I visited a small firm that fits out assembly plants one wearer at a time. Their fitters work overhead and lift housings all shift, and tired shoulders stop them first. They want a full-body exoskeleton suit: powered help for the arms, and legs that lead the weight to the floor. They expect to build 20 a year, each set to its wearer.

What it must do:
- Lift 5 kg in each hand with the arm stretched out level, and follow shoulder and elbow at up to 300 degrees a second.
- Let the arms go overhead, out level to the side, and behind the body: shoulder 40 degrees back to 145 forward, elbow 125.
- Let the trunk bend 20 degrees forward, 10 back and 20 sideways, and twist 30. For squatting, the hip needs 90 and the knee 100.
- Carry its own weight and the load to the floor when the wearer stands.
- Weigh at most 18 kg with the work shoes.
- Pass a 900 mm doorway with the arms hanging, at any size setting.

Fit, over a work jacket:
- Upper arm 265 to 300 mm from shoulder to elbow, thigh 400 to 430, shank 350 to 380. Back length varies by 35, shoulder width by 60 and hip width by 50.
- The sleeved upper arm is 100 mm across, the forearm 84. The arm supports may press with at most 35 kPa at the strongest lift.
- The feet stay in ordinary work shoes.

Safety and supply:
- No trailing lead. The plant charges 48 V packs.
- Either hand must reach the stop. One fault mustn't defeat it, and power mustn't return by itself.
- With the power off, the wearer must still be able to raise and lower his arms.

It works indoors, in dry halls. A damaged arm should be exchangeable at the plant with hand tools.

The designer's answer:

**What 5 kg at arm's length asks**

The longest arm sets the shoulder. I give the upper arm 260 to 302 mm, and the grip lies 300 beyond the elbow. At 602 mm, 5 kg takes 5 × 9.81 × 0.602 = 29.5 N m. The arm's own hardware, chiefly an elbow drive of about 1.1 kg, adds some 5. So the shoulder needs 34 to 35 N m. The elbow needs about 15.

Motors in the back with pull cables would lighten the arms, but every cable would have to cross a moving shoulder, with friction that changes with the pose. I put the drives on the joints. A planetary gear with enough reduction needs several stages, so it gets long, and the doorway limits how far a drive may stand out. A strain wave set of size 17 gives 120 to 1 in one stage. With a frameless motor of 50 mm on the same axis, the drive is 90 mm from link face to cap.

The shoulder motor gives 0.42 N m: 0.42 × 120 × 0.7 = 35 N m. A shorter stack gives 0.25 N m and 21 at the elbow. Both fit one housing, so all four drives share their machined parts. At 300 degrees a second the motor turns at 50 × 120 = 6,000 rpm, and its winding is made for 7,000. The output turns in one four-point bearing, 50 × 66 × 8.

A sprag freewheel sits between gear and output. The motor can only lift, and the wearer can always run ahead of it. To come down with the power off he turns the gear back, which I estimate at under 10 N m. The freewheel is rated at 43 N m, so I cap the shoulder's peak at 40.

**Letting the wearer's shoulder wander**

Three hinges that meet in one fixed point would be the simplest shoulder. But a person's shoulder rises and moves forward as the arm goes up, and a fixed centre would drag on the sleeve. I use five free hinges a side. Two upright ones behind the shoulder blade follow it in and out, a third lifts, and two on an arch over the drive aim at a point on the drive's axis. For an arm level at the side, the third stands at 39 degrees of its 50, the fourth at 56 of 60 and the fifth at 19 of 20.

At their zeros all five lie square to the drive's axis, so the drive's reaction passes through to the yoke, the crossbar behind the shoulders. With the weight of arm and load, that is 45 N m at the rated load. In the three hinges behind the back, the two needle bearings sit 13.4 mm apart: 45 / 0.0134 = 3.4 kN, against 10.6 allowed. The lifting link is a tube of 25 × 2 in 6061, with a section modulus of 770 mm³, so it sees about 60 MPa. A 250 N gas spring on a 45 mm lever gives 11 N m to hold up the arm's hardware and the rated load.

Upper arm and forearm each lie in a padded cradle on a milled hoop, with a force sensor between hoop and link. At peak the upper arm is lifted with 40 / 0.151 = 265 N. Over a cradle 100 long and 88 across, that is 30 kPa.

**A back that bends and must hold 100 N m**

Two loaded arms held level bend the trunk frame forward with about 90 N m, and with nearly 100 at the longest setting. A rigid bar would carry that, but the wearer couldn't bend. One waist hinge would put all the movement in one place and slide against his back. I stack seven PA12 blocks with six gaps. Each gap gives 3.8 degrees forward, 2 back, 4.2 sideways and 5.5 of twist, then stops on its own rim or tooth. Six 4 mm carbon rods and two rubber bands straighten the stack.

A 6 mm wire rope through the middle holds it together. The front rim presses 14.6 mm ahead of the rope, so 100 N m pulls 6.8 kN into a rope that breaks at 25.5: a factor of 3.7 upright. With the trunk bent to its forward stop and both shoulders at peak, I estimate about 3. A loaded rope wants 5, which this one misses. It must grow to 8 mm, 3 × (8/6)² = 5.3, with thicker terminals and wider bores and balls. The upper terminal also gets some 14 mm longer and would run into the yoke's clamp screws, so the spine's head has to be laid out anew; the pull in that stance is still to be measured. Disc springs keep it taut. Whether the PA12 rims bear the same 6.8 kN has to be worked out as well.

**Legs without motors**

Hanging the upper body on a hip belt, without legs, would put about (12 + 10) × 9.81 = 216 N on the wearer's hips. Powered legs would add drives and drain the battery. Free legs are enough, if the knee holds when he stands. I set its pivot 10 mm behind the strut, so the load itself pushes the knee against its stop. Heel plates under the insoles take the weight to the floor. The thigh also turns about its length.

Thigh and shank are 20 mm square tubes, each with a sliding stem. An M6 screw clamps the tube wall with about 7 kN. Two faces at a friction of 0.1 hold 1.4 kN, against (16 + 10) × 9.81 = 255 N with everything on one leg.

**Twenty suits a year**

That is 80 drives and 20 to 200 of each other part we make, too few for moulds or dies. Most loaded links are milled from 7075 and need inside corners that a cutter can leave, mostly 4 to 5.5 mm in radius. Housings, hubs and most pins are turned. Simple plates and cloth are laser-cut. Shells, cradles, covers and vertebrae are sintered in PA12, which allows lattices and ball seats without tooling. Several links serve both sides when turned round or over, which halves the set-ups. Motors, gears, bearings, amplifiers, springs, buckles and rope are bought.

**Power and the stop**

The back unit holds a 48 V, 3 Ah pack, four amplifiers, a controller for each arm, and a power board. Two relays in series feed the drives. A stop button on each hip opens both, each by a contact of its own, and they stay open until a reset. While the arms are lowered, a chopper burns the returned energy in a resistor. Two 6 mm cables run to each arm in free loops, long enough for overhead work with the spine at its stops.

**Putting it together**

Drives are built first, then the arms on them. The vertebrae are threaded on rods and rope, the yoke is clamped on, and the shoulder chains are built outward. Legs, harness, electronics and cables follow. An arm comes off by one M6 × 50 screw, the gas spring staying on the chain, once the plugs under its caps are parted. The rope draws out through the vertebrae for a yearly look at its ends.

**Check against the brief**

- 5 kg a hand: not shown yet with the arm out in front: the longest setting takes 34 to 35 N m of 35, with no margin for a gear under the assumed 0.7. A bench test must show it, or the motor must grow. Missed with the arm out at the side: there the drive's axis stands nearly upright, so only the gas spring helps and the wearer carries the rest. Help there takes two more drives a side, on the third and fourth hinges, and 17 + 4 × 1.1 = 21.4 kg is too heavy: is it needed?
- 300 degrees a second: met by these sums until a charge ends. At 3 V for each of 13 cells the motors would reach only about 5,700 rpm, or 285 degrees a second, so the controllers ease the help off and end the charge at 3.2 V a cell. That leaves 6,070 rpm, to be measured under load; if it drops below 6,000, the charge must end sooner. All four at full torque then draw 22 × 48 / (13 × 3.2) = 25 A. Pack and fuse are made for 30, and the controllers hold the sum under 26.
- Arm movement: met, 50 back to 163 forward and 140 at the elbow. Overhead and sideways reach must be tried on people, since the fifth hinge has only 1 degree left with the arm level at the side.
- Trunk: met, 23 forward, 12 back, 25 sideways, 33 of twist. Full back lean and full twist together bring the shoulder posts to the back unit, so the unit's struts must be lengthened before release.
- Squat: met, 110 and 120.
- Weight to the floor: to be tested. Hips are free, so the stiff belt must keep the frame level.
- Mass: to be weighed, with the open changes in. My first budget was 13.3 kg with shoes, but the pieces alone add up to 15.8. Some 0.4 of cables and 0.7 of shoes make that 16.9, so I state 17.
- Doorway: met only with the shoulder hinges at their zeros, 850 mm over the caps at the widest setting. With the second hinge 10 degrees outward on both sides it would be some 925, so its turn with hanging arms must be measured, and its stop moved if need be.
- Fit: met. Upper arm 260 to 302, thigh 395 to 431, shank 347 to 383; back 40, shoulders 72, hips 60. The cradles take sleeves of 100 and 84 mm.
- 35 kPa: met in the cradles, with 30 kPa on the upper arm and 141 / (70 × 77) = 0.026 N/mm², or 26 kPa, on the forearm; not shown yet under the upper arm's strap. With the elbow bent square and the shoulder's drive idle, the elbow's peak would pull 24 / 0.151 = 159 N into it, about 42 kPa, and more with the arm straight. So the controllers watch the hoop's sensor and ease the elbow's drive at 130 N, which is 130 / (38 × 100) = 0.034 N/mm², or 34 kPa. An uneven strap would pass 35, so its pressure must be measured and the limit lowered to suit. With the elbow bent square, 5 kg takes only 15 / 0.151 = 99 N.
- Shoes, 48 V, exchange of an arm: met, with 2 mm heel plates under the insoles, a 48 V pack on the back and no trailing lead, and hex keys for the arm's screws. The vented covers suit dry halls only.
- Stop: met, with two channels and a reset. The right hand may not reach across to the left hip, so each hip has a button that opens both relays. On the longest arm the grip hangs about 1,440 - 602 = 838 mm up, and the button beside it sits at 944, which the hand reaches with the elbow bent some 70 degrees and the upper arm 30 back.
- Power off: upward free; the force to come down is to be tested.

Weak spots: the gear's full-life rating is 24 N m, so at 35 it lasts about (24/35)³, a third as long; the hours that leaves are to be worked out before release. There is no brake, so when power fails the wearer takes the load. Relays that close without power must put resistors across the motors' windings, sized so that a loaded arm sinks slowly and an empty one can be lowered; a trial has to show which resistance does both. Away from their zeros the shoulder hinges take a share of the reaction, which his own shoulder steadies. The cable loops stand some 110 mm behind the back unit and can snag. A slack, smooth cloth hood on each side must enclose them, clear of the cover's vents; its cut has to be worked out on a suit with the spine at its stops. The 8 mm rope, the back unit's longer struts, the relays with their resistors and the hoods aren't in the model below yet; they, the sums and tests still open, and the answer on lifting at the side hold up its release. Running time on 144 Wh has to be measured.

design.py (build123d, millimetres) builds the pieces and their assembly, and ends with product, the parts list, where each made piece names the folder of its shop programs. Its other words: bodies: what moves as one, the first standing still; joins: how the copies of a body hold; joints: a tree, each at 0 in the pose drawn; stops: copies that meet at the end of a range; couples: gears, screws, belts and cables; springs: their two ends; cables: drawn only; order: each copy with the way it comes from, and how far; show: about six seconds of the product at work; stands: false if it is held, hung or bolted down; mounted: what a wall, door or bench holds; bends: pressed aside as the other moves; yearly: how many are made in a year; spec: the ratings, loads, sizes and flows of such a product; drives: what moves each axis; tools: tool points with their payload. Part 1 of 6:

FILE: design.py
"""Powered upper-body exoskeleton with unpowered load-bearing legs.

x is forward, y is the wearer's left, z is up. Limbs are laid out for the right side and mirrored for the left."""

import math
from functools import cache

from build123d import *


RIGHT, LEFT = "right", "left"
CHAIN_POSE = {RIGHT: (-13, 17, -1, 12, 6), LEFT: (15, -12, 3, 0, 4)}
SHOULDER_POSE = {RIGHT: -4, LEFT: -6}
ELBOW_POSE = {RIGHT: 90, LEFT: 80}
LEG_POSE = {RIGHT: (0, 5, 12), LEFT: (-6.5, 0, 8)}  # hip abduction, hip flexion, knee

# ---------------------------------------------------------------- ranges
CHAIN_RANGE = ((-40, 20), (-30, 35), (-10, 50), (-30, 60), (-20, 40))
CHAIN_OPEN = (-25, -10, 12, 12)  # the first four hinges with the arm held off the body, which keeps them from turning right in together
SHOULDER_RANGE, ELBOW_RANGE = (-50, 163), (0, 140)
ABDUCTION_RANGE, HIP_RANGE, KNEE_RANGE, ANKLE_RANGE = (-10, 30), (-20, 110), (0, 120), (-25, 25)
LEG_TURN = 30  # each way about the leg's length
SPINE_FORWARD, SPINE_BACK, SPINE_SIDE, SPINE_TWIST = 3.8, 2, 4.2, 5.5  # in each of the six gaps: 23, 12, 25 and 33 in all
ARM_TRAVEL, BACK_TRAVEL, SHOULDER_TRAVEL, PELVIS_TRAVEL = 42, 40, 36, 30
LEG_TRAVEL = (-15, 21)  # of thigh and shank, each

# ---------------------------------------------------------------- screws and fits
PITCH = {2.5: 0.45, 3: 0.5, 4: 0.7, 5: 0.8, 6: 1.0, 10: 1.5, 12: 1.75}
CLEARANCE = {2.5: 2.9, 3: 3.4, 4: 4.5, 5: 5.5, 6: 6.6}
CAP_HEAD = {2.5: (4.5, 2), 3: (5.5, 2.5), 4: (7, 3), 5: (8.5, 4)}  # ISO 4762: head, key
BUTTON_HEAD = {3: (5.7, 2), 4: (7.6, 2.5), 5: (9.5, 3), 6: (10.5, 4)}  # ISO 7380: head, key
SUNK_HEAD = 2.24  # ISO 10642: head over thread
LEAD_IN = 0.4  # chamfer at bores, spigots and shaft ends
SLIP = 0.04  # comes off a spigot or pin that slides in
TIGHT, CUP_TIGHT = 0.02, 0.04  # come off an aluminium seat into which a stop dowel, or a needle bearing's drawn cup, is pressed
DOWEL_OVER = 0.01  # a hardened dowel is ground to m6
BOND = 0.02  # goes onto a seat in which a small bearing is bonded
GROMMET = (6, 9, 12, 1.55)  # slit grommet that grips a 6 mm cable: bore, neck, flanges, and the gap between them
SLOT_PLAY = 0.1  # a slot is so much longer than its screw needs
CLINCH_D = 4.2  # hole for self-clinching M3 nuts and standoffs
# Screws in drives, hinges and links are set in medium thread locker; those that clamp a size setting have a nylon patch

# ---------------------------------------------------------------- drive: z along its axis away from the arm, x along the upper arm
DISC_D, DISC_UNDER, DISC_TOP, DISC_RIM, DISC_SLOPE = 110, 13, 20, 15.5, 30
BOSS_D, BOSS_END, SEAL_D, SEAL_W = 73, -5, 62, 4
TONGUE_END, TONGUE_W, TONGUE_UNDER, TONGUE_TOP, TONGUE_SCREWS = 92, 36, 7, 15, (66, 84)
TONGUE_DOWELS, DOWEL_SLIDE, DOWEL_IN = ((61, 10), (87, -10)), 5.02, 6.5  # they carry the drive's torque across the lap, 1.1 kN each
STOP_R, STOP_D, STOP_L, STOP_IN, SLEEVE_BORE, SLEEVE_D = 38.5, 6, 28, 13, 5.8, 9
SHOULDER_STOPS, ELBOW_STOPS = (-34, -125), (-12, 152)  # places of the stop dowels on a right arm
READER_AT, READER_R, READER_SCREWS = 90, 38, 14
LEAD_R, LEAD_D, NOSE_TURN = 38.5, 6, 45  # ways that pass the sensor leads with their plugs; the shoulder's nose is turned to the rear
MAIN_BORE, MAIN_OD, MAIN_W = 50, 66, 8  # four-point output bearing
FLANGE_D, FLANGE_T, FLANGE_PCD, FLANGE_N, BARREL_D, BARREL_BORE, BARREL_TOP = 85, 3.5, 78, 16, 68, 61, 47
RIM_HOLE, RIM_HOLE_R, RIM_HOLE_AT = 3, 50, 40
DISC_POCKET_R, DISC_POCKET_W, DISC_POCKET_DEEP, DISC_POCKET_FROM = 48.6, 8.6, 2.3, 54  # lightens the disc's underside
O_RING_Z, O_RING_GROOVE = 15, (63.6, 2)  # for O-ring 63 x 1.5
LINK_FACE, HUB_D, HUB_T, HUB_LAND, HUB_PILOT, HUB_PCD, HUB_N, HUB_DOWEL = -12, 58, 6, 54, 20, 46, 6, 4
LOCK_THREAD, LOCK_D, LOCK_TOP = 48, 59, 13.5  # M48 x 1
CLUTCH_BORE, CLUTCH_OD, CLUTCH_W, CLUTCH_Z = 17, 40, 12, -5  # sprag freewheel of size 17
GEAR_OD, GEAR_W, GEAR_PCD, GEAR_N, GEAR_PD, GEAR_HOLE = 60, 6.5, 54, 12, 43.18, 3.5  # strain wave cup set 17
CUP_DEEP, CUP_BOSS, CUP_BOSS_T, CUP_BORE, CUP_PCD, CUP_N, CUP_SCREW = 21.4, 27.2, 3.6, 11, 19, 6, 5  # six M5 at 8 kN slip at 68 N m
WAVE_HUB, WAVE_HUB_H, WAVE_BORE, RATIO = 18.8, 4.6, 8, 120
CUP_Z = 17  # the flexspline's output face
GEAR_Z = CUP_Z + CUP_DEEP
GEAR_TOP = GEAR_Z + GEAR_W
HUB_FLANGE, SHELF_T = 31, 4  # the gear hub's flange; shelf under the circular spline
STATOR_OD, STATOR_BORE, WINDING_H, STATOR_RIM, ROTOR_BORE, AIR_GAP = 50, 35, 4, 1.6, 26, 0.6
STACKS = {"Shoulder": 14, "Elbow": 8}  # both motors fit the one housing
STACK_Z, MOTOR_TOP, SHIELD_D, SHIELD_T, SHIELD_PCD, LEAD_Z = 52.5, 74, 61.6, 2, 55, 69.5
HOUSING_WAIST, SHAFT_WAIST = (54.5, 54, 64.5), (12, 53.5, 59.5)  # turned away to save weight: diameter, from, to
SHIELD_VENT, SHIELD_VENT_PCD, SHIELD_VENTS = 10, 35, 6
TOP_BEARING, TIP_BEARING = (8, 16, 5), (4, 9, 4)  # 688 and 684
TOP_BEARING_Z, TIP_BEARING_Z = 69, 14
CAP_D, CAP_WALL, CAP_TOP, CAP_STEP, NOSE_W, NOSE_END, NOSE_FOOT = 65, 1.5, 78, (46, 0.6), 26, 49, 20.3
CABLE_Z = DISC_TOP + GROMMET[2] / 2 + 0.1  # where the arm's cable enters the nose
PLUG_FACE, PLUG_TOP, MOTOR_PLUG, SENSOR_PLUG, SENSOR_PLUG_Y = 34.5, 60, (12, 5.3, 18), (7, 4, 10), (-9.2, -5, 5)  # mated plugs under the cap

# ---------------------------------------------------------------- arm: x down the limb, y to its bending side, z away from it
UPPER_ARM, ELBOW_IN, GRIP, ARM_MIDDLE = 260, -22, 300, -96  # the last is the middle of the wearer's arm
FOREARM_MIDDLE = ARM_MIDDLE - ELBOW_IN
RAIL_X, RAIL_W, RAIL_T, RAIL_SCREWS = (56, 178), 30, 8, (143, 159)
SLIDER_X, SLIDER_T, SLIDER_LIP = (94, 204), 6, (3, 4)
BAR_END, BAR_W, BAR_T, BAR_SLOT = 196, 26, 6, (46, 68)  # the sensor's lead dives through the slot and crosses the elbow on its axis
SENSOR, SENSOR_FEET, SENSOR_HEAD, UPPER_SENSOR, FOREARM_SENSOR = (46, 26, 7), 36, 12, 151, 170
SHELL_WALL, SHELL_FRONT, SHELL_GAP, CABLE_ENTRY = 2, 64, 57, (56, -47, 2)
# shell rows: x, rear edge, front edge, open side, crown, fullness
UPPER_ROWS = ((24, -47, 66, -2, 21, 5), (80, -50, 68, -2, 22, 5), (150, -44, 68, -2, 22, 5), (208, -34, 68, -2, 21, 5))
UPPER_OUTLINE = ((36, -60), (36, 80), (207, 80), (207, 58), (194, 26), (194, 4), (201, -24), (201, -60))
UPPER_WINDOWS = (((68, -33), (68, 0), (82, -5), (111, -37)), ((124, -35), (97, -7), (146, -18), (163, -27)),
                 ((72, 7), (72, 19), (127, 14), (136, -8)), ((66, 28), (66, 47), (90, 51), (119, 24)),
                 ((137, 21), (104, 53), (160, 53), (173, 10)), ((171, -22), (165, 1), (184, -5), (190, -20)),
                 ((183, 11), (171, 53), (194, 53), (185, 27)))
# Hoops carry the lifting force from the cradle round to the sensor: at peak torque 265 N and 125 MPa on the upper arm, 140 N and 90 MPa on the forearm.
# Each is its width, and its corners (y, z) from the sensor's far edge along the outside, and back along the inside.
UPPER_HOOP = 40, ((13, 20), (-38, 20, 18), (-46, -30, 150), (-63, -74, 60), (-63, -106)), ((-59, -106), (-59, -74.8, 56), (-40.8, -30.5, 150), (-32.4, 14, 12), (13, 14))
FOREARM_HOOP = 32, ((13, -0.5), (-24, -0.5, 50), (-52, -10, 20), (-60.3, -42, 80), (-60.3, -84)), ((-56.3, -84), (-56.3, -42, 76), (-48.2, -13.3, 16), (-23, -5, 45), (13, -5))
# Each limb is strapped into a padded cradle on its hoop, which spreads that force to 30 and 26 kPa. Each is the radius of the sleeve in it, and its length.
UPPER_CRADLE, FOREARM_CRADLE = (50, 100), (42, 70)
CRADLE_T, CRADLE_BACK, CRADLE_LIP, CRADLE_LAND, CRADLE_SCREWS = 2.4, 4, 15, 20, 20
CRADLE_ARC = {UPPER_CRADLE[0]: (114, 238), FOREARM_CRADLE[0]: (104, 238)}  # by radius; the upper one leaves a way for the key of the rail's clamp screws
SHELL_SCREWS, WING_FACE, WING_SCREW_Z = ((-9, -8), (9, -8)), -63.6, -60  # hold a shell on its hoop, from the sensor's middle
# The shell's lamella cuff leaves its front wall and wraps the arm. Toward the elbow its root falls back behind that wall, and the forearm's shell folds in between.
# Rows: x, the root's y, the inside radius, and the angle round the arm, from its outer side, at which the cuff comes to lie on it.
CUFF_ROWS = ((38, 62, 54, 100), (65, 62, 53, 100), (92, 60, 51, 95), (119, 46, 50, 75), (146, 30, 50, 55), (173, 23, 50, 48), (200, 23, 51, 48))
CUFF_T, CUFF_ROOT, CUFF_WRAP = 2.4, 1, 150
CUFF_SLOT_AT, CUFF_SLOT = 103, 8  # the strap slides through the cuff's tongue: the slot's angle round the arm, and its width
CUFF_EDGE = ((42, 5), (44, -1, 6), (69, -7, 8), (74, -45, 80), (96, -100, 40), (124, -122, 15), (128, -150), (176, -150), (180, -122, 15), (196, -100, 30), (194, -55, 30), (180, -25, 20), (172, 5))  # x, z
CUFF_SLITS, CUFF_SLIT, CUFF_SLANT = ((76, -4), (92, -4), (108, -20), (124, -36), (140, -44), (156, -48)), 3, 20  # x at the wall and z of each slit's start; width and slant
FOREARM_ROWS = ((36, -56, 40, -70, 2, 3.4), (100, -63, 50, -70, 2, 3.4), (180, -63, 50, -70, 2, 3.4), (258, -56, 48, -70, 2, 3.4))
FOREARM_OUTLINE = ((36, 20), (66, 24), (112, 56), (244, 56), (255, 22), (233, -38), (230, -70), (36, -70))
FOREARM_WINDOWS = (((84, 20), (138, 35), (165, 33), (101, -8), (85, 0)), ((114, -10), (180, 30), (212, 25), (152, 3)),
                   ((126, -16), (149, -5), (150, -16)), ((190, 8), (204, 13), (191, -16)), ((216, 17), (243, 21), (229, -17), (200, -18)),
                   ((80, -11), (152, -48), (114, -50), (66, -46)), ((128, -25), (187, -24), (198, -38), (170, -47)),
                   ((197, -25), (226, -24), (222, -34), (206, -38)))
FOREARM_RAKE = ((248, -16), (211, -72))  # both wings fall back from the wrist
WING_RAKE = ((93, -13), (150, -34, 40), (168, -72))  # the upper wing falls back from the elbow, and clears the biceps when it is fully bent
WING_SLITS = ((range(158, 198, 13), -26, -56, 1), (range(44, 104, 15), -38, -62, -1))  # upper and lower wing: places, from, to, side
COLLAR_BORE, COLLAR_D, COLLAR_Z, COLLAR_SEAM = 96, 106, (-24, 5), -8  # the forearm shell's collar round the elbow drive
ARM_STRAP_W, STRAP_BAR = 38, 8

# ---------------------------------------------------------------- shoulder chain; a hinge's z runs from the lug's face through the boss
# The chain passes the drive's reaction and the weight of arm and load on to the yoke: 45 N m at the rated load, 56 at peak. That puts 3.4 and 4.2 kN on a
# needle bearing that bears 10.6, and 60 MPa into the lift link's tube. The hinges lie square to the drive's axis at their zeros; off these, the wearer's shoulder steadies them.
NEEDLE_CUP, NEEDLE_RING, THRUST_WASHER, HINGE_STACK = (18, 24, 12), (15, 18, 12.5), (18.1, 26, 1), 28  # HK1812 on LR 15 x 18 x 12.5
HINGE_PIN, HINGE_SEAT, CUP_SUNK = NEEDLE_RING[0], NEEDLE_CUP[1] - CUP_TIGHT, 0.2
KNUCKLE_D, KNUCKLE_Z, WEB_H, LUG_D, LUG_T = 35, (1.1, 26.9), 22, 34, 8
PIN_HEAD, PIN_CORE, HINGE_CAP, DOWEL_R, DOWEL_D, NOTCH_DEEP = (30, 2), 33, (24, 4.5), 16.5, 5, 5.4
DOWEL_SEAT, STOP_SEAT = round(DOWEL_D - TIGHT, 2), round(STOP_D - TIGHT, 2)
YOKE_Z = 1244
YOKE_HINGE, LINK1_L, LINK1_SWEEP = (-185, -52, YOKE_Z + HINGE_STACK / 2), 65, 15
POST_H, POST_FACE, POST_Y, SPRING_FOOT, SPRING_HEAD, SPRING_SPACER = 140, HINGE_STACK / 2, (-30, -22), (-45, -19), (-21, 45), 3
LIFT_LEG, LIFT_KNEE, LIFT_CENTRE = 15, 100, (28, 174, 192)  # from the third hinge, up, out and forward: the tube's corner, and where the last two axes meet the drive's
LIFT_TUBE, LIFT_WALL, LIFT_RADIUS, LUG_NECK, LUG_REACH, SPIGOT_D, SPIGOT_L, SPIGOT_BORE = 25, 2, 75, 25, 31, 20.8, 24, 16
# The two hinges over the drive are slimmer: their cups hold a full complement of needles, which run on hardened pins.
ARCH_CUP, ARCH_WASHER, ARCH_STACK, ARCH_Z, ARCH_DOWEL_R = (12, 16, 10), (12.1, 19, 1), 23, (1.1, 21.9), 12.5  # HN1210
ARCH_PIN, ARCH_SEAT, ARCH_PIN_SEAT, ARCH_PIN_THREAD = ARCH_CUP[0], ARCH_CUP[1] - CUP_TIGHT, ARCH_CUP[0] - CUP_TIGHT, 14
# The fourth axis leans back, so that it raises the arm sideways together with the third: the arm is level with 39 degrees on the third and 56 on the fourth.
ARCH_BACK, ARCH_FRONT, ARCH_REACH, ARCH_RISE, ARCH_W, ARCH_T = 50, 23, 90, 84, 24, 10  # both axes from upright; the rear lug's face and the crown from where they meet
TIP_D, TIP_T = 28, 10  # the lift link's eye behind the arch
# The last hinge lies between the layers of the arm's rail and of the wearer's arm, so that both pass it: the rail by 9 mm and the sleeve by 7.
BRACKET_AT, BRACKET_REACH, BRACKET_IN, BRACKET_HEAD, BRACKET_SEAT = 180 - ARCH_FRONT, 56, 22, 14, 12  # its angle from the hanging arm, and the place of its hinge
BRACKET_BOSS, BRACKET_THREAD = (14, 12), 12  # behind the head, for the pin's screw: length and width
# The gas spring's 250 N on a 45 mm lever carry the arm (5.3 N m) and the rated load (5.6); with empty hands the rest bears the wearer's own arm.
GAS_FORCE, GAS_L, GAS_STROKE, GAS_TUBE, GAS_BODY, GAS_ROD, GAS_EYE, GAS_NECK = 250, 185, 60, 15, 90, 6, 12, 16
GAS_EYE_ROOM = GAS_ROD + 1  # on each shoulder screw, between spacer and head

# ---------------------------------------------------------------- trunk
PELVIS_FACE, PELVIS_Z, PELVIS_L, PELVIS_H, PELVIS_T, PELVIS_SCREWS, PELVIS_LAND = -170, 992, 240, 40, 8, (46, 70), (46, 24, 9)
HIP_ARM_H, HIP_ARM_T, HIP_ARM_START, HIP_ARM_SIDE, HIP_ARM_END, HIP_ARM_RADIUS = 34, 6, 34, 194, -82, 10
HIP_ARM_BACK = 8  # a hip arm is thicker behind the back, where the spine's moment twists it
SPINE_X, SPINE_FOOT, SPINE_REAR, VERTEBRAE, VERTEBRA_H, VERTEBRA_GAP = -185, PELVIS_Z + PELVIS_H / 2, -207, 7, 25, 5
VERTEBRA_BODY = ((20, 0), (20, 17, 6), (0, 22, 6), (-17, 22, 5), (-17, 14, 2), (-28, 14, 3))  # one half
VERTEBRA_WING, VERTEBRA_CORE, DOME_R, VERTEBRA_BOLTS = (35, 27, 13), (-24, -16), 11, ((-10, -15), (-10, 15))
RIM_BORE, TOOTH_R, TOOTH_ANGLE, TOOTH_H, POCKET_H = 23.5, (19, 27), 14, 4, 5.6  # the rim stops bending and the tooth stops twisting
# Bent forward to the stop, at 0.5 % of strain, the six carbon rods give back 22 N m and the bands 2; the rims and the rope carry what a load adds to that.
ROD_D, ROD_Y, ROD_PITCH, ROD_IN, ROD_HOLE, BAND_Y, BAND = 4, 28, 8, 12, (5.4, 6.6), (-22, 22), (3, 8)
RODS = tuple((k * ROD_PITCH, way * ROD_Y) for way in (-1, 1) for k in (-1, 0, 1))
ROD_OUT = 16  # over the spine's head; the outer rods draw back 12 at full side bend
# A wire rope through the middle of every ball holds the stack together. Its upper terminal is screwed into the spine's head, as deep as the rope's length asks,
# and set in thread locker. The lower one slides in a stepped hole of the pelvis bar, where a nut draws it down on disc springs, just short of the step.
ROPE_D, SWAGE, SWAGE_THREAD, SWAGE_HOLE, ROPE_TAKE_UP, ROPE_GUIDE = 6, (11.1, 42), (10, 25), 11.5, 2, (10.3, 1.5)
ROPE_HOLE, ROPE_HOLE_BACK = 12, 2  # passes a terminal; it is set back in each ball, so that its front wall keeps the taut rope near the middle
# The springs lie in a recess, on whose rim the nut's washer lands under load before they are flat.
DISC_SPRING, DISC_SPRING_H, DISC_SPRINGS = (10.2, 20, 1.1), 1.45, 4  # DIN 2093 A 20, and its height as fitted; 1.55 when free; greased
SPRING_RECESS, ROPE_WASHER, LOCK_NUT = (20.4, 5.3), (10.5, 28, 4), (16, 8.4, 11.4)  # DIN 6340; ISO 7040: flats, their height, whole height
SPRING_SEAT = SPINE_FOOT - PELVIS_H + SPRING_RECESS[1]
HEAD_BOSS, HEAD_SOCKET, HEAD_THREAD = 10, 25, 20  # behind the mast's root: how far it stands out, and its lengths for the terminal's sleeve and stud
SPINE_TOP = SPINE_FOOT + VERTEBRAE * (VERTEBRA_H + VERTEBRA_GAP) - VERTEBRA_GAP
FOOT_T, HEAD_T, MAST_W, MAST_T, MAST_H, MAST_SCREWS = 14, 10, 22, 6, 112, (28, 46)
# The mast is a channel, with the clamp screws' heads between its flanges. The rated load on level arms, 87 N m, puts 110 MPa into it.
MAST_DEEP, MAST_TIP, MAST_TAPER, MAST_GROOVE, MAST_FILLETS = 20, 10, 54, 11, (5.2, 3.2)
YOKE_FACE, YOKE_L, YOKE_H, YOKE_T, YOKE_LIP = -165, 262, 26, 12, 2
SLIDE_L, SLIDE_SCREWS = 44, 26
STAY_W, STAY_FOOT, STAY_TOP, STAY_SCREWS = 12, (32, 42), 1425, ((-9, YOKE_Z - 5), (9, YOKE_Z - 5))
STAY_HEAD = (76, 36, 4)  # spreads the stay's push over the back plate
# The side straps hold the other end of the drives' reaction, 320 N each, and are sewn round anchors on the yoke: 70 MPa in these.
ANCHOR_T, ANCHOR_SCREWS, ANCHOR_BAR, ANCHOR_SLOT = 6, (112, 124), 106, 6  # from the middle of the back
BACK_PLATE_X, BACK_PLATE_T, BACK_SCREWS = -141, 3, ((0, 1320), (-30, 1407), (30, 1407))
BACK_OUTLINE = ((60, 1256, 20), (60, 1360, 30), (116, 1430, 20), (116, 1484, 8), (44, 1484, 8), (24, 1440, 12))  # one half
BACK_WINDOWS = (((14, 1270), (46, 1270), (46, 1314), (14, 1314)), ((14, 1326), (46, 1326), (46, 1372), (14, 1372)))
BACK_RIB = (53, (1268, 1472), 108, 1.6, 9)  # up each side and out along its horn: place, foot and top, reach, width and height
PAD_T, WEBBING_T, BACK_PAD = 5, 1.2, (108, 1256, 1428)
# Shoulder straps and belt are a woven facing, which carries the pull, on a pad of spacer fabric; a tape is folded round the edge of both and sewn through.
PADDED_T, BINDING_T, BINDING_LIP, BINDING_FOLD = PAD_T + WEBBING_T, 0.3, 5, 0.6
# Hook and loop tapes are as thick as webbing: from their middle to the strap's, where they begin, and how far the loop tape runs on past the tail.
CLOSURE_HALF, TAPE_START, TAPE_SPARE, SEWN_TAIL = 1.85, 12, 30, 45
BELT_SIDE, BELT_TIP, BELT_EDGES, WAIST_Z, WAIST_FRONT, WAIST_W = 181, 35, (962, 1085), 1036, 136, 38
# The belt is stiff at the back and at both sides, like that of a load-carrying pack: it holds the pelvis frame level over the hip pins.
BELT_PLATE, BELT_PLATE_T, BELT_SCREWS = (200, 968, 1058), 2.5, tuple((y, z) for y in (-17, 17) for z in (-6, 6))
BELT_WING = ((-142, 977, 5), (-88, 977, 10), (-60, 1017, 6), (-8, 1017, 12), (-8, 1057, 12), (-78, 1057, 16), (-108, 1007, 14), (-142, 1007, 5))
BELT_WING_T, BELT_WING_SCREWS, BELT_WING_WINDOW = 3, ((-134, 983), (-134, 1001), (-98, 992)), ((-80, 1027, 4), (-20, 1027, 8), (-20, 1047, 8), (-70, 1047, 4))
BELT_SLEEVE_X, BELT_SLEEVE_HEM, SEW_HOLE, SEW_PITCH = (-52, -20), 13, 2, 8
# The switch box sits on the left belt wing, where the hand hangs: stop button, reset button and main switch face forward, one above the other.
# The stop box on the right wing is its mirror image, with a stop button only.
BOX_X, BOX_Z, BOX_DEEP, BOX_WALL, BOX_SCREWS, BOX_CABLE_Z = (-32, 15), (927, 1000), 32, 1.5, ((-26.5, 932.5), (-26.5, 994.5)), 972
STOP_BUTTON_Z, RESET_Z, SWITCH_Z, PANEL_D = 944, 971, 989, 12
STRAP_ROOT, STRAP_LEAN, CHEST_X, CHEST_Z, CHEST_W, CHEST_BUCKLE, CHEST_KEEPER = (0, -150, 1440), 15, 97, 1386, 20, -112, 115
STRAP_RISE, STRAP_DROP, STRAP_W, STRAP_IN, STRAP_SEWN = 130, 105, (64, 30), 70, 64  # the last is the length that is sewn onto the back plate
SIDE_STRAP_W, SIDE_STRAP_Z, LADDER_LOCK = 38, (1356, 1278), (46, 4, 4)  # ladder lock: width, slot, bar
PAD_EDGE, SIDE_LINE, LOCK_HEADING, LOCK_AT = -195, -150, -62, 50  # from the shoulder pad's edge the strap slants into the armpit, and passes inside the arm's cradle
TAILS = {"waist": 175, "chest": 235, "side": 70, "arm": 70, "cuff": 60}  # what is pulled through buckles and slots
# side-release buckles: width, thickness, length, socket, slot, bar, wall, mouth
BUCKLE = {38: (43.5, 8.5, 58, 41, 4, 4, 1.5, 7.5), 20: (26, 7.5, 40, 27, 3.2, 2.8, 1.3, 5)}

# ---------------------------------------------------------------- back unit: x to the wearer's left, y down, z to the rear, from the plate's front face
# The unit stands clear of the shoulder posts with the spine at any of its stops.
UNIT_FRONT, UNIT_FOOT, UNIT_W, UNIT_H, UNIT_DEEP, UNIT_SEAM, UNIT_WALL, UNIT_ROUND = -304, 889, 240, 551, 56, 251, 1.5, 10
PLATE_T, PLATE_FLANGE, PLATE_EAR, COVER_SCREWS = 1, 20, 37, (26, 226, 276, 525)  # heights over the unit's foot
UNIT_ARM_Y, UNIT_ARM_T, UNIT_ARM_FEET, UNIT_ARM_ENDS = (-110, 110), 8, (-11, 11), (-50, 50)  # heights over the pelvis bar's middle
UNIT_POSTS = tuple((x, PELVIS_Z - UNIT_FOOT + h) for x in UNIT_ARM_Y for h in UNIT_ARM_ENDS)
BATTERY, BATTERY_H, CAGE_SCREWS = (156, 74, 42), 50, (88, 20)
POWER_BOARD, POWER_H, CONTROLLER, CONTROLLER_AT, BOARD_T, BOARD_RIM, STANDOFF_H = (160, 100), 192, (90, 70), (60, 300), 1.6, 4, 10
POWER_PLUGS = {"battery": (-58, 42), "controls": (58, 43), "stop": (-71, 43), "brake": (-20, 43), "amplifiers": ((22, -42), (44, -42)), "logic": (71, -20)}
CONTROLLER_PLUGS = {"supply": (0, 28), "amplifiers": (14, -28), "link": (38, 0)}
AMPLIFIER, AMPLIFIER_X, AMPLIFIER_H, AMPLIFIER_SCREWS = (64, 44, 16), 50, (400, 480), 56
CABLE_H, CABLE_DEEP, CONTROL_CABLE_H = (390, 416), 32, 72  # where the shoulder's, the elbow's and the switch or stop box's cables leave the unit on each side
CHARGE_AT, BRAKE_AT, BRAKE, BRAKE_SCREWS = (60, 114), (-30, 114), (50, 15, 16), (39.7, 21.4)  # charging socket and brake resistor
FINGER_TAB = (18, 12, 4)  # by which the lower cover is pulled off: length, width, thickness

# ---------------------------------------------------------------- legs: x forward, y across, z up the strut
LEG_PIN, LEG_PIN_CORE, BUSH_OD, EYE_D, EYE_T, FORK_GAP, FORK_W, FORK_ROOT, LEG_STOP_R = 10, 24, 12, 30, 12, 14.2, 26, 18, 12.5
ABDUCTION_AXIS, FORK_FOOT, FORK_SCREWS, FORK_STOP, KNEE_STOP, KNUCKLE_OUT, KNUCKLE_SCREWS = (-128, -212, PELVIS_Z), 18, 38, 45, 75, 23, (-22, 0)
HIP_PLATE_X, HIP_PLATE_Z, HIP_PLATE_T = (-47, 89), (-28, 20), 6
HIP_PIVOT, CLEVIS, CLEVIS_SCREWS = (71, -45, -55), (36, 32, 46), (18, 37)
CLEVIS_DOWELS, CLEVIS_DOWEL_L, CLEVIS_LOCK = (32, 41), 28, (4, 12)  # two dowels carry the leg's load into the plate, and a set screw from the front locks each: heights, length, screw
HIP_COVER_X, HIP_COVER_Y, HIP_COVER_Z, HIP_COVER_WINDOW, HIP_COVER_SCREWS = (-87, 48), (-19, 26), (-54, 46), (-49, 34), ((37, -8), (37, 8))
THIGH, SHANK, KNEE_OFFSET, KNEE_W, NECK_W = 410, 362, 10, 22, 18
TUBE, TUBE_WALL, TUBE_R, SOCKET_W, SOCKET_R, SOCKET_L, SOCKET_DEEP, CROSS_PIN = 20, 1.5, 3, 30, 6, 34, 30, 4
SOCKET_PLAY = 0.4  # room for unsized tube and for the adhesive
HIP_SOCKET, KNEE_UPPER_SOCKET, KNEE_LOWER_SOCKET, ANKLE_SOCKET = 66, 64, 78, 26  # from each pivot to the socket's back
# Above and below the knee a stem with a square head slides in the strut. An M6 screw through a slot squeezes the strut's rear wall between
# that head and a clamp plate: at 7 kN it holds 1.4 kN. The head is 0.4 smaller than the tube's bore, and stands off its middle by half of that.
STEM_D, STEM_OUT, STEM_SQUARE = 16, 16, TUBE - 2 * TUBE_WALL - 0.4
STEM_L, STEM_SCREW, STEM_HEAD, STEM_SPIGOT, STEM_BORE, CLAMP_PLATE = 90, 78, (21, 24), (14, 22), 11, (14, 3)
# The leg turns about its length on a stud, which is screwed into the thigh's socket under a jam nut and runs in two bushes in the hip eye's round shank.
SHANK_Z, STUD_THREAD, STUD_HEX, JAM_NUT, SOCKET_CROWN = (-23, -50), 12, (16, 5), (18, 6), (27, 10)  # hexagons: across flats, height; the socket's back: diameter, thickness
SWIVEL_DEEP, SWIVEL_PIN_Z, SWIVEL_SLOT, STUD_RELIEF = 22, -39, 4.6, (9.4, 2.8)  # a cross pin in a slot keeps the stud in and stops it
HEEL_BLOCK, HEEL_SCREWS, HEEL_T, HEEL_W, HEEL_DROP, HEEL_CANT, HEEL_REACH = (34, 28), (18, 23), 2, 30, 140, 3, 62
SOLE_T, SHOE_AT, TOE_OUT = 27, (0, 46), {RIGHT: 4, LEFT: 21}
THIGH_CLAMP, SHANK_CLAMP = {RIGHT: 135, LEFT: 215}, 172  # below the hip and the knee, as set
COLLAR_EAR, COLLAR_SLIT, COLLAR_SCREW = (23, 8.5), 4.2, 18.6
CLAMP_H, CLAMP_W, CLAMP_IN, BRACKET_T, WING_ROOT, WING_L, WING_ANGLE, LEG_STRAP_W = 18, 25, 17.5, 1.2, 11, 41, 25, 50
THIGH_LOOP, SHANK_LOOP = (136, 226, -76, 150), (92, 168, -76, 100)  # front, far side and rear of the straps, from the strut, and the length of their hook tabs
# shoe rows: x, half width, height over the footbed, fullness
SHOE_ROWS = ((-48, 14, 66, 3), (-38, 33, 86, 3.5), (0, 46, 82, 4), (50, 48, 80, 3.5), (94, 50, 74, 2.6), (141, 53, 54, 2.6), (188, 52, 41, 2.8), (228, 42, 38, 2.8), (252, 19, 25, 2.5))
SHOE_PLAN = ((-53, 47, 46), (190, 59, 140), (258, 33, 46))  # one half
SHOE_WELT = ((-60, 12), (20, 10, 150), (110, -3, 200), (188, -5, 150), (270, 10))  # side view: where upper and midsole meet
SHOE_TREAD, TREAD_T = ((-60, 4 - SOLE_T), (-30, -SOLE_T, 80), (25, -SOLE_T, 60), (62, 5 - SOLE_T, 100), (110, -SOLE_T, 100), (193, -SOLE_T, 120), (270, 20 - SOLE_T)), 5
SHOE_BUMPER, HEEL_WINDOW = ((224, -SOLE_T - 6), (244, 8, 20), (249, 24, 4), (270, 10), (270, -SOLE_T - 6)), ((-60, -17), (30, -17, 2), (20, -6, 4), (-60, -6))
SHOE_MOUTH, EYESTAY, EYELETS, EYELET_Y, LACE_W = (-34, 78), (60, 180, 60), (100, 120, 140, 160), 21, 5


# ================================================================ features that many pieces share
UP, DOWN = (Align.CENTER, Align.CENTER, Align.MIN), (Align.CENTER, Align.CENTER, Align.MAX)


def sin(degrees):
    return math.sin(math.radians(degrees))


def cos(degrees):
    return math.cos(math.radians(degrees))


def tan(degrees):
    return math.tan(math.radians(degrees))


def polar(radius, angle):
    return radius * cos(angle), radius * sin(angle)


def circle_of(diameter, count, start=0):
    return [polar(diameter / 2, start + 360 * k / count) for k in range(count)]


def outline(*corners, chamfers=False):
    """A face through corners (x, y) or (x, y, size); size is the corner's radius, or its chamfer."""
    points, edges, ends = [Vector(c[0], c[1]) for c in corners], [], []
    for k, corner in enumerate(corners):
        here = points[k]
        back, on = (points[k - 1] - here).normalized(), (points[(k + 1) % len(points)] - here).normalized()
        size, half = corner[2] if len(corner) > 2 else 0, back.get_angle(on) / 2
        cut = size if chamfers or not size else size / tan(half)
        ends.append((here + back * cut, here + on * cut))
        if size and chamfers:
            edges.append(Edge.make_line(*ends[-1]))
        elif size:
            edges.append(Edge.make_three_point_arc(ends[-1][0], here + (back + on).normalized() * (size / sin(half) - size), ends[-1][1]))
    edges += [Edge.make_line(a[1], b[0]) for a, b in zip(ends, ends[1:] + ends[:1]) if (a[1] - b[0]).length > 1e-6]
    face = Face(Wire(edges))
    return face if face.normal_at().Z > 0 else -face


def both_halves(half):
    return [*half, *[(c[0], -c[1], *c[2:]) for c in half[::-1] if c[1]]]


def turn(*profile):
    """Adds a solid of revolution about z; the profile's corners are (diameter, z) or (diameter, z, chamfer)."""
    add(Solid.revolve(Plane.XZ * outline(*[(c[0] / 2, *c[1:]) for c in profile], chamfers=True), 360, Axis.Z))


def block(xs, ys, zs, mode=Mode.ADD):
    add(Solid.make_box(abs(xs[1] - xs[0]), abs(ys[1] - ys[0]), abs(zs[1] - zs[0]), Plane((min(xs), min(ys), min(zs)))), mode=mode)


def prism(shape, plane, start, end, mode=Mode.ADD):
    """Extrudes a flat shape, laid on the plane, between two heights over it."""
    add([Solid.extrude(plane.offset(start) * face, plane.z_dir * (end - start)) for face in shape.faces()], mode=mode)


def facing(origin, normal):
    return Plane(origin, z_dir=normal)


def drilled(d, depth):
    Cylinder(d / 2, depth, align=DOWN, mode=Mode.SUBTRACT)


def tapped(d, depth):
    """A blind thread, with its tap drill two pitches deeper."""
    drilled(d, depth)
    drilled(round(d - PITCH[d], 2), depth + 2 * PITCH[d])


def reamed(d, depth):
    """A blind reamed hole, with its pilot 1 deeper."""
    drilled(d, depth)
    drilled(round(d - 0.2, 1), depth + 1)


def countersunk(d, depth):
    drilled(CLEARANCE[d], depth)
    Cone(0, SUNK_HEAD * d / 2, SUNK_HEAD * d / 2, align=DOWN, mode=Mode.SUBTRACT)


def lead_in(d):
    Cone(d / 2 - LEAD_IN, d / 2 + LEAD_IN, 2 * LEAD_IN, align=DOWN, mode=Mode.SUBTRACT)


def round_inside(sketch, radius):
    """Gives the inside corners of a sketch the radius that a cutter leaves."""
    face = sketch.faces()[0]
    hollow = [v for v in sketch.vertices() if sum(face.is_inside(Vector(v) + Vector(*polar(0.05, 7 + 15 * k))) for k in range(24)) > 12]
    fillet(hollow, radius)


def notch(radius, pin, start, end):
    """The notch in a rim in which a stop dowel runs from one angle to the other."""
    half, mid = pin / 2 + 0.1, (start + end) / 2
    at = lambda angle, out, along: Vector(radius + out, along).rotate(Axis.Z, angle)
    return Face(Wire([
        Edge.make_line(at(start, 6, -half), at(start, 0, -half)),
        Edge.make_three_point_arc(at(start, 0, -half), at(start, -half * sin(45), -half * cos(45)), at(start, -half, 0)),
        Edge.make_three_point_arc(at(start, -half, 0), at(mid, -half, 0), at(end, -half, 0)),
        Edge.make_three_point_arc(at(end, -half, 0), at(end, -half * sin(45), half * cos(45)), at(end, 0, half)),
        Edge.make_line(at(end, 0, half), at(end, 6, half)),
        Edge.make_three_point_arc(at(end, 6, half), at(mid, 6, 0), at(start, 6, -half))]))


def hull(rows, wall=0):
    """A smooth arch along x, open on its flat side; with a wall, the room inside it."""
    wires = []
    for x, y0, y1, z0, z1, n in rows:
        half, high = (y1 - y0) / 2 - wall, z1 - z0 - wall
        reach = lambda a: (abs(cos(a)) ** n + abs(sin(a)) ** n) ** (-1 / n)
        points = [Vector(x, (y0 + y1) / 2 + half * reach(a) * cos(a), z0 + high * reach(a) * sin(a)) for a in range(0, 181, 15)]
        arch = Edge.make_spline(points, [(0, 0, high / 4), (0, 0, -high / 4)], parameters=list(range(13)), scale=False)
        low = Vector(0, 0, -1 - wall)
        wires.append(Wire([arch, *Wire.make_polygon([points[-1], points[-1] + low, points[0] + low, points[0]], close=False).edges()]))
    return Solid.make_loft(wires)


def runs(path, t):
    """The flats and bends of a strip whose middle follows path, (x, z) or (x, z, inner radius), with its width along y.
    Each is (start in the blank, end in the blank, plane of the underside at the start, angle, inner radius, k factor)."""
    points, out, s = [Vector(p[0], 0, p[1]) for p in path], [], 0
    here = points[0]
    for k in range(1, len(path)):
        ahead = (points[k] - points[k - 1]).normalized()
        up, angle, radius = Vector(-ahead.Z, 0, ahead.X), 0, 0
        if k < len(path) - 1:
            on, radius = (points[k + 1] - points[k]).normalized(), path[k][2]
            angle = math.degrees(math.atan2(on.dot(up), on.dot(ahead)))
        cut = (radius + t / 2) * tan(abs(angle) / 2)
        flat = (points[k] - here).dot(ahead) - cut
        out.append((s, s + flat, Plane(here - up * t / 2, ahead, up), 0, 0, 0))
        s += flat
        if angle:
            factor = 0.38 if radius <= t else 0.43 if radius <= 3 * t else 0.5
            arc = math.radians(abs(angle)) * (radius + factor * t)
            out.append((s, s + arc, Plane(here + ahead * flat - up * t / 2, ahead, up), angle, radius, factor))
            s, here = s + arc, points[k] + on * cut
    return out


def blank_length(path, t):
    return runs(path, t)[-1][1]


def fold(blank, path, t):
    """Adds the flat blank, bent along the path."""
    face, solids = blank.faces()[0], []
    for start, end, plane, angle, radius, _ in runs(path, t):
        if not angle:
            strip = Face.make_rect(end - start, 4000).moved(Pos((start + end) / 2, 0))
            solids += [Solid.extrude(plane * (Pos(-start, 0) * f), plane.z_dir * t) for f in face.intersect(strip).faces()]
            continue
        axis = Axis(plane.origin + plane.z_dir * (radius + t if angle > 0 else -radius), (0, -1, 0))
        spans = [[v.Y for v in face.intersect(Edge.make_line((s, -2000), (s, 2000))).vertices()] for s in (start + (end - start) * k / 16 for k in range(17))]
        cuts = [Wire.make_polygon([plane.from_local_coords((0, y, z)) for y, z in ((min(ys), 0), (max(ys), 0), (max(ys), t), (min(ys), t))]) for ys in spans]
        if all(abs(min(ys) - min(spans[0])) + abs(max(ys) - max(spans[0])) < 1e-4 for ys in spans):
            solids.append(Solid.revolve(Face(cuts[0]), abs(angle), axis if angle > 0 else -axis))
        else:
            solids.append(Solid.make_loft([cut.rotate(axis, angle * k / 16) for k, cut in enumerate(cuts)]))
    add(solids[0].fuse(*solids[1:], tol=1e-4))


def strip(length, width):
    """A plain length of webbing with rounded ends."""
    return outline(*[(x, y, width / 4) for x, y in ((0, -width / 2), (length, -width / 2), (length, width / 2), (0, width / 2))])


def loop(slot, heading, half, tail, lead=None, bar=5):
    """The start of a strap's path: its tail, closed onto the strap, and its turn through a slot and round the bar beside it. The strap
    leaves along heading, half to the left of the bar's middle (to the right if negative); with lead, it bends away so far from the slot."""
    at = lambda along, across: (slot[0] + along * cos(heading) - across * sin(heading), slot[1] + along * sin(heading) + across * cos(heading))
    closed = half - math.copysign(WEBBING_T + 0.1, half)
    return [at(tail, closed), (*at(bar + 4, -half), 3), (*at(0, -half), WEBBING_T), (*at(0, half), WEBBING_T)] + ([(*at(lead, half), 4)] if lead else [])


def on_strap(path, height, start, length):
    """The path of a layer that lies at that height on the strap with whose loop a path starts, from a place on its first flat up to a length along it."""
    stretches = runs(path[3:], WEBBING_T)
    side = math.copysign(height, stretches[0][2].to_local_coords(Vector(path[2][0], 0, path[2][1])).Z)
    first = stretches[0][2].from_local_coords((start, 0, WEBBING_T / 2 + side))
    points = [(first.X, first.Z)]
    for begin, end, plane, angle, radius, _ in stretches:
        if begin >= length:
            break
        share, layer = min(1, (length - begin) / (end - begin)), plane.offset(WEBBING_T / 2 + side)
        last = layer.from_local_coords((share * (end - begin), 0, 0))
        if angle:
            radius -= side * math.copysign(1, angle)
            cut = (radius + WEBBING_T / 2) * tan(share * abs(angle) / 2)
            corner, last = [layer.from_local_coords((cut + on * cos(share * angle), 0, on * sin(share * angle))) for on in (0, cut + 1)]
            points.append((corner.X, corner.Z, radius))
    return (*points, (last.X, last.Z))


def with_tail(path, length):
    """Draws out the tail of the loop with which a path starts, so that it lies on the strap for that length."""
    return (*on_strap(path, WEBBING_T + 0.1, 0, length)[:0:-1], (*path[0], 4), *path[1:])


def hook_and_loop(path, length):
    """The paths of a limb's strap, of its loop tape and of its hook tape. The strap's start is pulled through its slot and
    closes over that length; a loop at its end is sewn down."""
    path = with_tail(path[::-1], SEWN_TAIL)[::-1]
    return ((*on_strap(path, 2 * CLOSURE_HALF, 0, length)[:0:-1], *path[2:]), on_strap(path, CLOSURE_HALF - WEBBING_T / 2, TAPE_START, length + TAPE_SPARE),
            on_strap(path, CLOSURE_HALF + WEBBING_T / 2, TAPE_START, length - TAPE_START))


def mirrored(piece):
    with BuildPart() as other_hand:
        add(piece)
        mirror(about=Plane.XZ, mode=Mode.REPLACE)
    return other_hand.part


def cable_notch(width):
    """A notch that opens toward y, for a slit grommet whose middle lies at the origin."""
    return outline((-width / 2, 60), (-width / 2, -width / 2, width / 2), (width / 2, -width / 2, width / 2), (width / 2, 60))


def hex_socket(key, top, depth):
    prism(outline(*circle_of(key / cos(30), 6)), Plane.XY, top - depth, top, Mode.SUBTRACT)


# ================================================================ standard parts
@cache
def make_cap_screw(d, length):
    with BuildPart() as screw:
        turn((0, -length), (d, -length, 0.12 * d), (d, 0), (CAP_HEAD[d][0], 0), (CAP_HEAD[d][0], d, 0.09 * d), (0, d))
        hex_socket(CAP_HEAD[d][1], d, 0.55 * d)
    return screw.part


@cache
def make_button_screw(d, length):
    head, key = BUTTON_HEAD[d]
    with BuildPart() as screw:
        turn((0, -length), (d, -length, 0.12 * d), (d, 0), (head, 0), (head, 0.08 * d), (0.85 * head, 0.28 * d), (0.64 * head, 0.46 * d), (0.46 * head, 0.55 * d), (0, 0.55 * d))
        hex_socket(key, 0.55 * d, 0.35 * d)
    return screw.part


@cache
def make_sunk_screw(d, length):
    with BuildPart() as screw:
        turn((0, -length), (d, -length, 0.1 * d), (d, (1 - SUNK_HEAD) * d / 2), (SUNK_HEAD * d, 0), (0, 0))
        hex_socket(0.62 * d, 0, 0.4 * d)
    return screw.part

@cache
def make_set_screw(d, length):
    with BuildPart() as screw:
        turn((0, -length), (d, -length, 0.12 * d), (d, 0), (0, 0))
        hex_socket(d / 2, 0, 0.4 * length)
    return screw.part


@cache
def make_shoulder_screw():
    with BuildPart() as screw:
        turn((0, -9.5), (5, -9.5, 0.5), (5, -2.4), (3.86, -2.4), (3.86, 0), (6, 0), (6, 10), (10, 10), (10, 14.5, 0.4), (0, 14.5))
        hex_socket(3, 14.5, 2.4)
    return screw.part


@cache
def make_lock_nut():
    flats, body, high = LOCK_NUT
    with BuildPart() as nut:
        prism(outline(*circle_of(flats / cos(30), 6)), Plane.XY, 0, body)
        turn((0, body), (flats - 1, body), (flats - 1, high, 1), (0, high))
        Hole(SWAGE_THREAD[0] / 2)
    return nut.part


@cache
def make_disc_spring():
    (bore, outside, t), high = DISC_SPRING, DISC_SPRING_H
    with BuildPart() as spring:
        turn((bore, high - t), (outside, 0), (outside, t), (bore, high))
    return spring.part


@cache
def make_ring(bore, outside, height):
    """Washers, shims, sleeves and the rings of sealed ball bearings."""
    with BuildPart() as ring:
        turn((bore, 0), (outside, 0), (outside, height), (bore, height))
    return ring.part


@cache
def make_dowel(d, length):
    with BuildPart() as dowel:
        turn((0, 0), (d, 0, 0.1 * d), (d, length, 0.1 * d), (0, length))
    return dowel.part


@cache
def make_spring_pin(length):
    with BuildPart() as pin:
        turn((CROSS_PIN - 1.6, 0), (CROSS_PIN, 0, 0.4), (CROSS_PIN, length, 0.4), (CROSS_PIN - 1.6, length))
        block((0, CROSS_PIN), (-0.3, 0.3), (0, length), Mode.SUBTRACT)
    return pin.part


@cache
def make_e_clip():
    with BuildPart() as clip:
        turn((6, 0), (12, 0), (12, 0.7), (6, 0.7))
        prism(outline((0, -2.6), (7, -2.6), (7, 2.6), (0, 2.6)), Plane.XY, 0, 0.7, Mode.SUBTRACT)
    return clip.part


@cache
def make_flanged_bush():
    with BuildPart() as bush:
        turn((LEG_PIN, -6), (BUSH_OD, -6, 0.4), (BUSH_OD, 0), (18, 0), (18, 1), (LEG_PIN, 1, 0.3))
    return bush.part


@cache
def make_grommet():
    bore, neck, flange, gap = GROMMET
    with BuildPart() as grommet:  # its slit is not drawn
        turn((bore, -gap - 2), (flange, -gap - 2, 0.5), (flange, -gap), (neck, -gap), (neck, 0), (flange, 0), (flange, 2.2), (bore + 2, 6), (bore, 6))
    return grommet.part


# ================================================================ drive, the same at shoulders and elbows
STOP_PLACES = sorted({way * a for a in SHOULDER_STOPS + ELBOW_STOPS for way in (-1, 1)})
READER_HOLES = [Vector(READER_R, way * READER_SCREWS / 2).rotate(Axis.Z, READER_AT) for way in (-1, 1)]
FLANGE_HOLES = circle_of(FLANGE_PCD, FLANGE_N, 180 / FLANGE_N)
HUB_HOLES = circle_of(HUB_PCD, HUB_N, 180 / HUB_N)
SHIELD_HOLES, CAP_HOLES = circle_of(SHIELD_PCD, 3, 60), circle_of(SHIELD_PCD, 3, 90)


def teardrop(margin=0):
    radius = DISC_D / 2 + margin
    with BuildSketch() as sketch:
        Circle(radius)
        add(outline((0, 0), polar(radius, -64), (TONGUE_END + margin, -TONGUE_W / 2 - margin, 4), (TONGUE_END + margin, TONGUE_W / 2 + margin, 4), polar(radius, 64)))
    return sketch.sketch


@cache
def make_drive_disc():
    with BuildSketch() as boss:  # round the bearing, with ears for the stop dowels and the encoder's reader
        Circle(BOSS_D / 2)
        SlotArc(CenterArc((0, 0), STOP_R, -NOSE_TURN, 2 * NOSE_TURN), 11)
        SlotArc(CenterArc((0, 0), STOP_R, READER_AT - 10, ELBOW_STOPS[1] - READER_AT + 10), 11)
        SlotArc(CenterArc((0, 0), STOP_R, -ELBOW_STOPS[1], ELBOW_STOPS[1] + SHOULDER_STOPS[1]), 11)
        round_inside(boss, 4.2)
    with BuildSketch() as rib:
        add(boss.sketch)
        add(outline((0, -TONGUE_W / 2), (TONGUE_END, -TONGUE_W / 2, 4), (TONGUE_END, TONGUE_W / 2, 4), (0, TONGUE_W / 2)))
        round_inside(rib, 4.2)
    with BuildSketch() as pocket:
        SlotArc(CenterArc((0, 0), DISC_POCKET_R, DISC_POCKET_FROM, 360 - 2 * DISC_POCKET_FROM), DISC_POCKET_W)
    with BuildPart() as disc:
        turn((0, DISC_UNDER), (DISC_D, DISC_UNDER), (DISC_D, DISC_RIM), (DISC_D - 2 * (DISC_TOP - DISC_RIM) / tan(DISC_SLOPE), DISC_TOP), (0, DISC_TOP))
        prism(teardrop(), Plane.XY, DISC_UNDER, TONGUE_TOP)
        prism(rib.sketch, Plane.XY, TONGUE_UNDER, DISC_UNDER)
        prism(boss.sketch, Plane.XY, BOSS_END, TONGUE_UNDER)
        prism(pocket.sketch, Plane.XY, DISC_UNDER, DISC_UNDER + DISC_POCKET_DEEP, Mode.SUBTRACT)
        with Locations((0, 0, DISC_TOP)):
            drilled(MAIN_OD, DISC_TOP)
            drilled(SEAL_D, DISC_TOP - BOSS_END)
            lead_in(MAIN_OD)
            with Locations(FLANGE_HOLES):
                tapped(3, 5.6)
            with Locations([polar(LEAD_R, a) for a in (-NOSE_TURN, 0, NOSE_TURN)]):
                drilled(LEAD_D, DISC_TOP - BOSS_END)
            with Locations([polar(RIM_HOLE_R, way * RIM_HOLE_AT) for way in (-1, 1)]):
                drilled(RIM_HOLE, DISC_TOP - DISC_UNDER)
        with Locations([(x, 0, TONGUE_TOP) for x in TONGUE_SCREWS]):
            drilled(5, TONGUE_TOP - TONGUE_UNDER)
        with Locations([(*p, TONGUE_TOP) for p in TONGUE_DOWELS]):
            drilled(DOWEL_SEAT, TONGUE_TOP - TONGUE_UNDER)
        with Locations(facing((0, 0, BOSS_END), (0, 0, -1))):
            lead_in(SEAL_D)
        with Locations([facing((*polar(STOP_R, a), BOSS_END), (0, 0, -1)) for a in STOP_PLACES]):
            reamed(STOP_SEAT, STOP_IN)
        with Locations([facing((p.X, p.Y, BOSS_END), (0, 0, -1)) for p in READER_HOLES]):
            tapped(2.5, 5)
    return disc.part


@cache
def make_gear_housing():
    spigot, flange, groove = MAIN_OD - SLIP, DISC_TOP + FLANGE_T, (O_RING_Z - O_RING_GROOVE[1] / 2, O_RING_Z + O_RING_GROOVE[1] / 2)
    with BuildPart() as housing:
        turn((BARREL_BORE, MAIN_W), (spigot, MAIN_W, 0.6), (spigot, groove[0]), (O_RING_GROOVE[0], groove[0]), (O_RING_GROOVE[0], groove[1]), (spigot, groove[1]),
             (spigot, DISC_TOP), (FLANGE_D, DISC_TOP), (FLANGE_D, flange, 0.6), (BARREL_D, flange), (BARREL_D, BARREL_TOP, 1.2), (GEAR_OD, BARREL_TOP, LEAD_IN),
             (GEAR_OD, GEAR_Z), (45, GEAR_Z), (45, GEAR_Z - SHELF_T), (BARREL_BORE, GEAR_Z - SHELF_T))
        with Locations((0, 0, flange)):
            with Locations(FLANGE_HOLES):
                drilled(CLEARANCE[3], FLANGE_T)
            with Locations((LEAD_R, 0)):
                drilled(LEAD_D, FLANGE_T)
        with Locations([(*p, GEAR_Z) for p in circle_of(GEAR_PCD, GEAR_N)]):
            drilled(CLEARANCE[3], SHELF_T)
    return housing.part


@cache
def make_motor_housing():
    seat, shoulder = STATOR_OD + 0.05, STATOR_OD - 2  # the stator is bonded
    outside, (waist, start, end) = GEAR_OD - SLIP, HOUSING_WAIST
    with BuildPart() as housing:
        turn((shoulder, GEAR_TOP), (outside, GEAR_TOP, LEAD_IN), (outside, start), (waist, start), (waist, end), (outside, end), (outside, MOTOR_TOP, LEAD_IN),
             (seat, MOTOR_TOP, LEAD_IN), (seat, STACK_Z), (shoulder, STACK_Z))
        with Locations([facing((*p, GEAR_TOP), (0, 0, -1)) for p in circle_of(GEAR_PCD, GEAR_N)]):
            tapped(3, 6.3)
        with Locations([(*p, MOTOR_TOP) for p in SHIELD_HOLES + CAP_HOLES]):
            tapped(2.5, 7)
        with Locations(facing((GEAR_OD / 2, 0, LEAD_Z), (1, 0, 0))):
            drilled(5, 7)
    return housing.part


@cache
def make_end_shield():
    top, seat, pilot = MOTOR_TOP + SHIELD_T, TOP_BEARING_Z + TOP_BEARING[2], STATOR_OD + 0.05 - SLIP
    with BuildPart() as shield:
        turn((12, top), (12, seat), (TOP_BEARING[1] + BOND, seat), (TOP_BEARING[1] + BOND, TOP_BEARING_Z, LEAD_IN), (21, TOP_BEARING_Z), (21, MOTOR_TOP - 0.9),
             (pilot, MOTOR_TOP - 0.9, 0.3), (pilot, MOTOR_TOP), (SHIELD_D, MOTOR_TOP), (SHIELD_D, top))
        with Locations([(*p, top) for p in SHIELD_HOLES]):
            countersunk(2.5, SHIELD_T)
        with Locations([(*p, top) for p in CAP_HOLES]):
            drilled(CLEARANCE[2.5], SHIELD_T)
        with Locations(circle_of(SHIELD_VENT_PCD, SHIELD_VENTS)):
            Hole(SHIELD_VENT / 2)
    return shield.part


@cache
def make_rotor_shaft():
    tip, seat, top = TIP_BEARING_Z + TIP_BEARING[2], STACK_Z - 2, TOP_BEARING_Z + TOP_BEARING[2]
    hub, bonded, journal, (waist, start, end) = GEAR_TOP + WAVE_HUB_H, ROTOR_BORE - 0.03, WAVE_BORE - 0.02, SHAFT_WAIST
    with BuildPart() as shaft:
        turn((0, TIP_BEARING_Z), (TIP_BEARING[0], TIP_BEARING_Z, 0.3), (TIP_BEARING[0], tip), (5.4, tip), (journal, GEAR_Z - 3), (journal, GEAR_Z - 0.75), (6, GEAR_Z - 0.75),
             (6, GEAR_Z), (journal, GEAR_Z), (journal, hub), (28, hub), (28, seat), (bonded, seat), (bonded, start), (waist, start), (waist, end), (bonded, end),
             (bonded, seat + 12, LEAD_IN), (10.4, seat + 12), (10.4, TOP_BEARING_Z), (TOP_BEARING[0], TOP_BEARING_Z), (TOP_BEARING[0], top, 0.3), (0, top))
    return shaft.part


@cache
def make_gear_hub():
    tight, flange = CLUTCH_BORE + 0.05, CLUTCH_Z + CLUTCH_W  # pressed in with retaining compound: 150 N m before it slips
    seat, pilot = TIP_BEARING[1] + 0.02, CUP_BORE - SLIP  # the rotor's tip bearing floats in it
    with BuildPart() as hub:
        turn((8, CLUTCH_Z), (tight, CLUTCH_Z, 0.6), (tight, flange), (23, flange), (23, flange + 0.5), (HUB_FLANGE, flange + 0.5), (HUB_FLANGE, CUP_Z - 2), (CUP_BOSS, CUP_Z),
             (pilot, CUP_Z), (pilot, CUP_Z + 2, 0.3), (seat, CUP_Z + 2, 0.3), (seat, TIP_BEARING_Z - 0.5), (8, TIP_BEARING_Z - 0.5))
        with Locations([(*p, CUP_Z) for p in circle_of(CUP_PCD, CUP_N)]):
            drilled(CUP_SCREW, 7.6)
            drilled(round(CUP_SCREW - PITCH[CUP_SCREW], 2), 8.8)
    return hub.part


@cache
def make_output_hub():
    tight, flange = CLUTCH_OD - 0.04, LINK_FACE + HUB_T  # pressed in with retaining compound: 400 N m before it slips
    with BuildPart() as hub:
        turn((0, LINK_FACE - 4), (HUB_PILOT - SLIP, LINK_FACE - 4, LEAD_IN), (HUB_PILOT - SLIP, LINK_FACE), (HUB_D - SLIP, LINK_FACE, LEAD_IN), (HUB_D - SLIP, flange), (HUB_LAND, flange),
             (HUB_LAND, 0, LEAD_IN), (MAIN_BORE, 0), (MAIN_BORE, MAIN_W - 0.5, 0.3), (LOCK_THREAD - 1.5, MAIN_W - 0.5), (LOCK_THREAD - 1.5, MAIN_W + 1.5), (LOCK_THREAD, MAIN_W + 1.5),
             (LOCK_THREAD, LOCK_TOP, 0.7), (CLUTCH_OD + 1, LOCK_TOP), (CLUTCH_OD + 1, MAIN_W), (tight, CLUTCH_Z + CLUTCH_W), (tight, CLUTCH_Z),
             (34, CLUTCH_Z), (34, LINK_FACE + 2), (0, LINK_FACE + 2))
        with Locations([facing((*p, LINK_FACE), (0, 0, -1)) for p in HUB_HOLES]):
            tapped(4, 7.1)
        with Locations(facing((HUB_PCD / 2, 0, LINK_FACE), (0, 0, -1))):
            reamed(HUB_DOWEL, 6)
    return hub.part


@cache
def make_lock_ring():
    with BuildPart() as ring:
        turn((LOCK_THREAD, MAIN_W), (55, MAIN_W), (55, MAIN_W + 0.6), (LOCK_D, MAIN_W + 0.6), (LOCK_D, LOCK_TOP, 0.3), (LOCK_THREAD, LOCK_TOP))
        with Locations([(*p, LOCK_TOP) for p in circle_of(53.5, 2)]):
            drilled(2.5, 3)  # for a pin spanner
    return ring.part
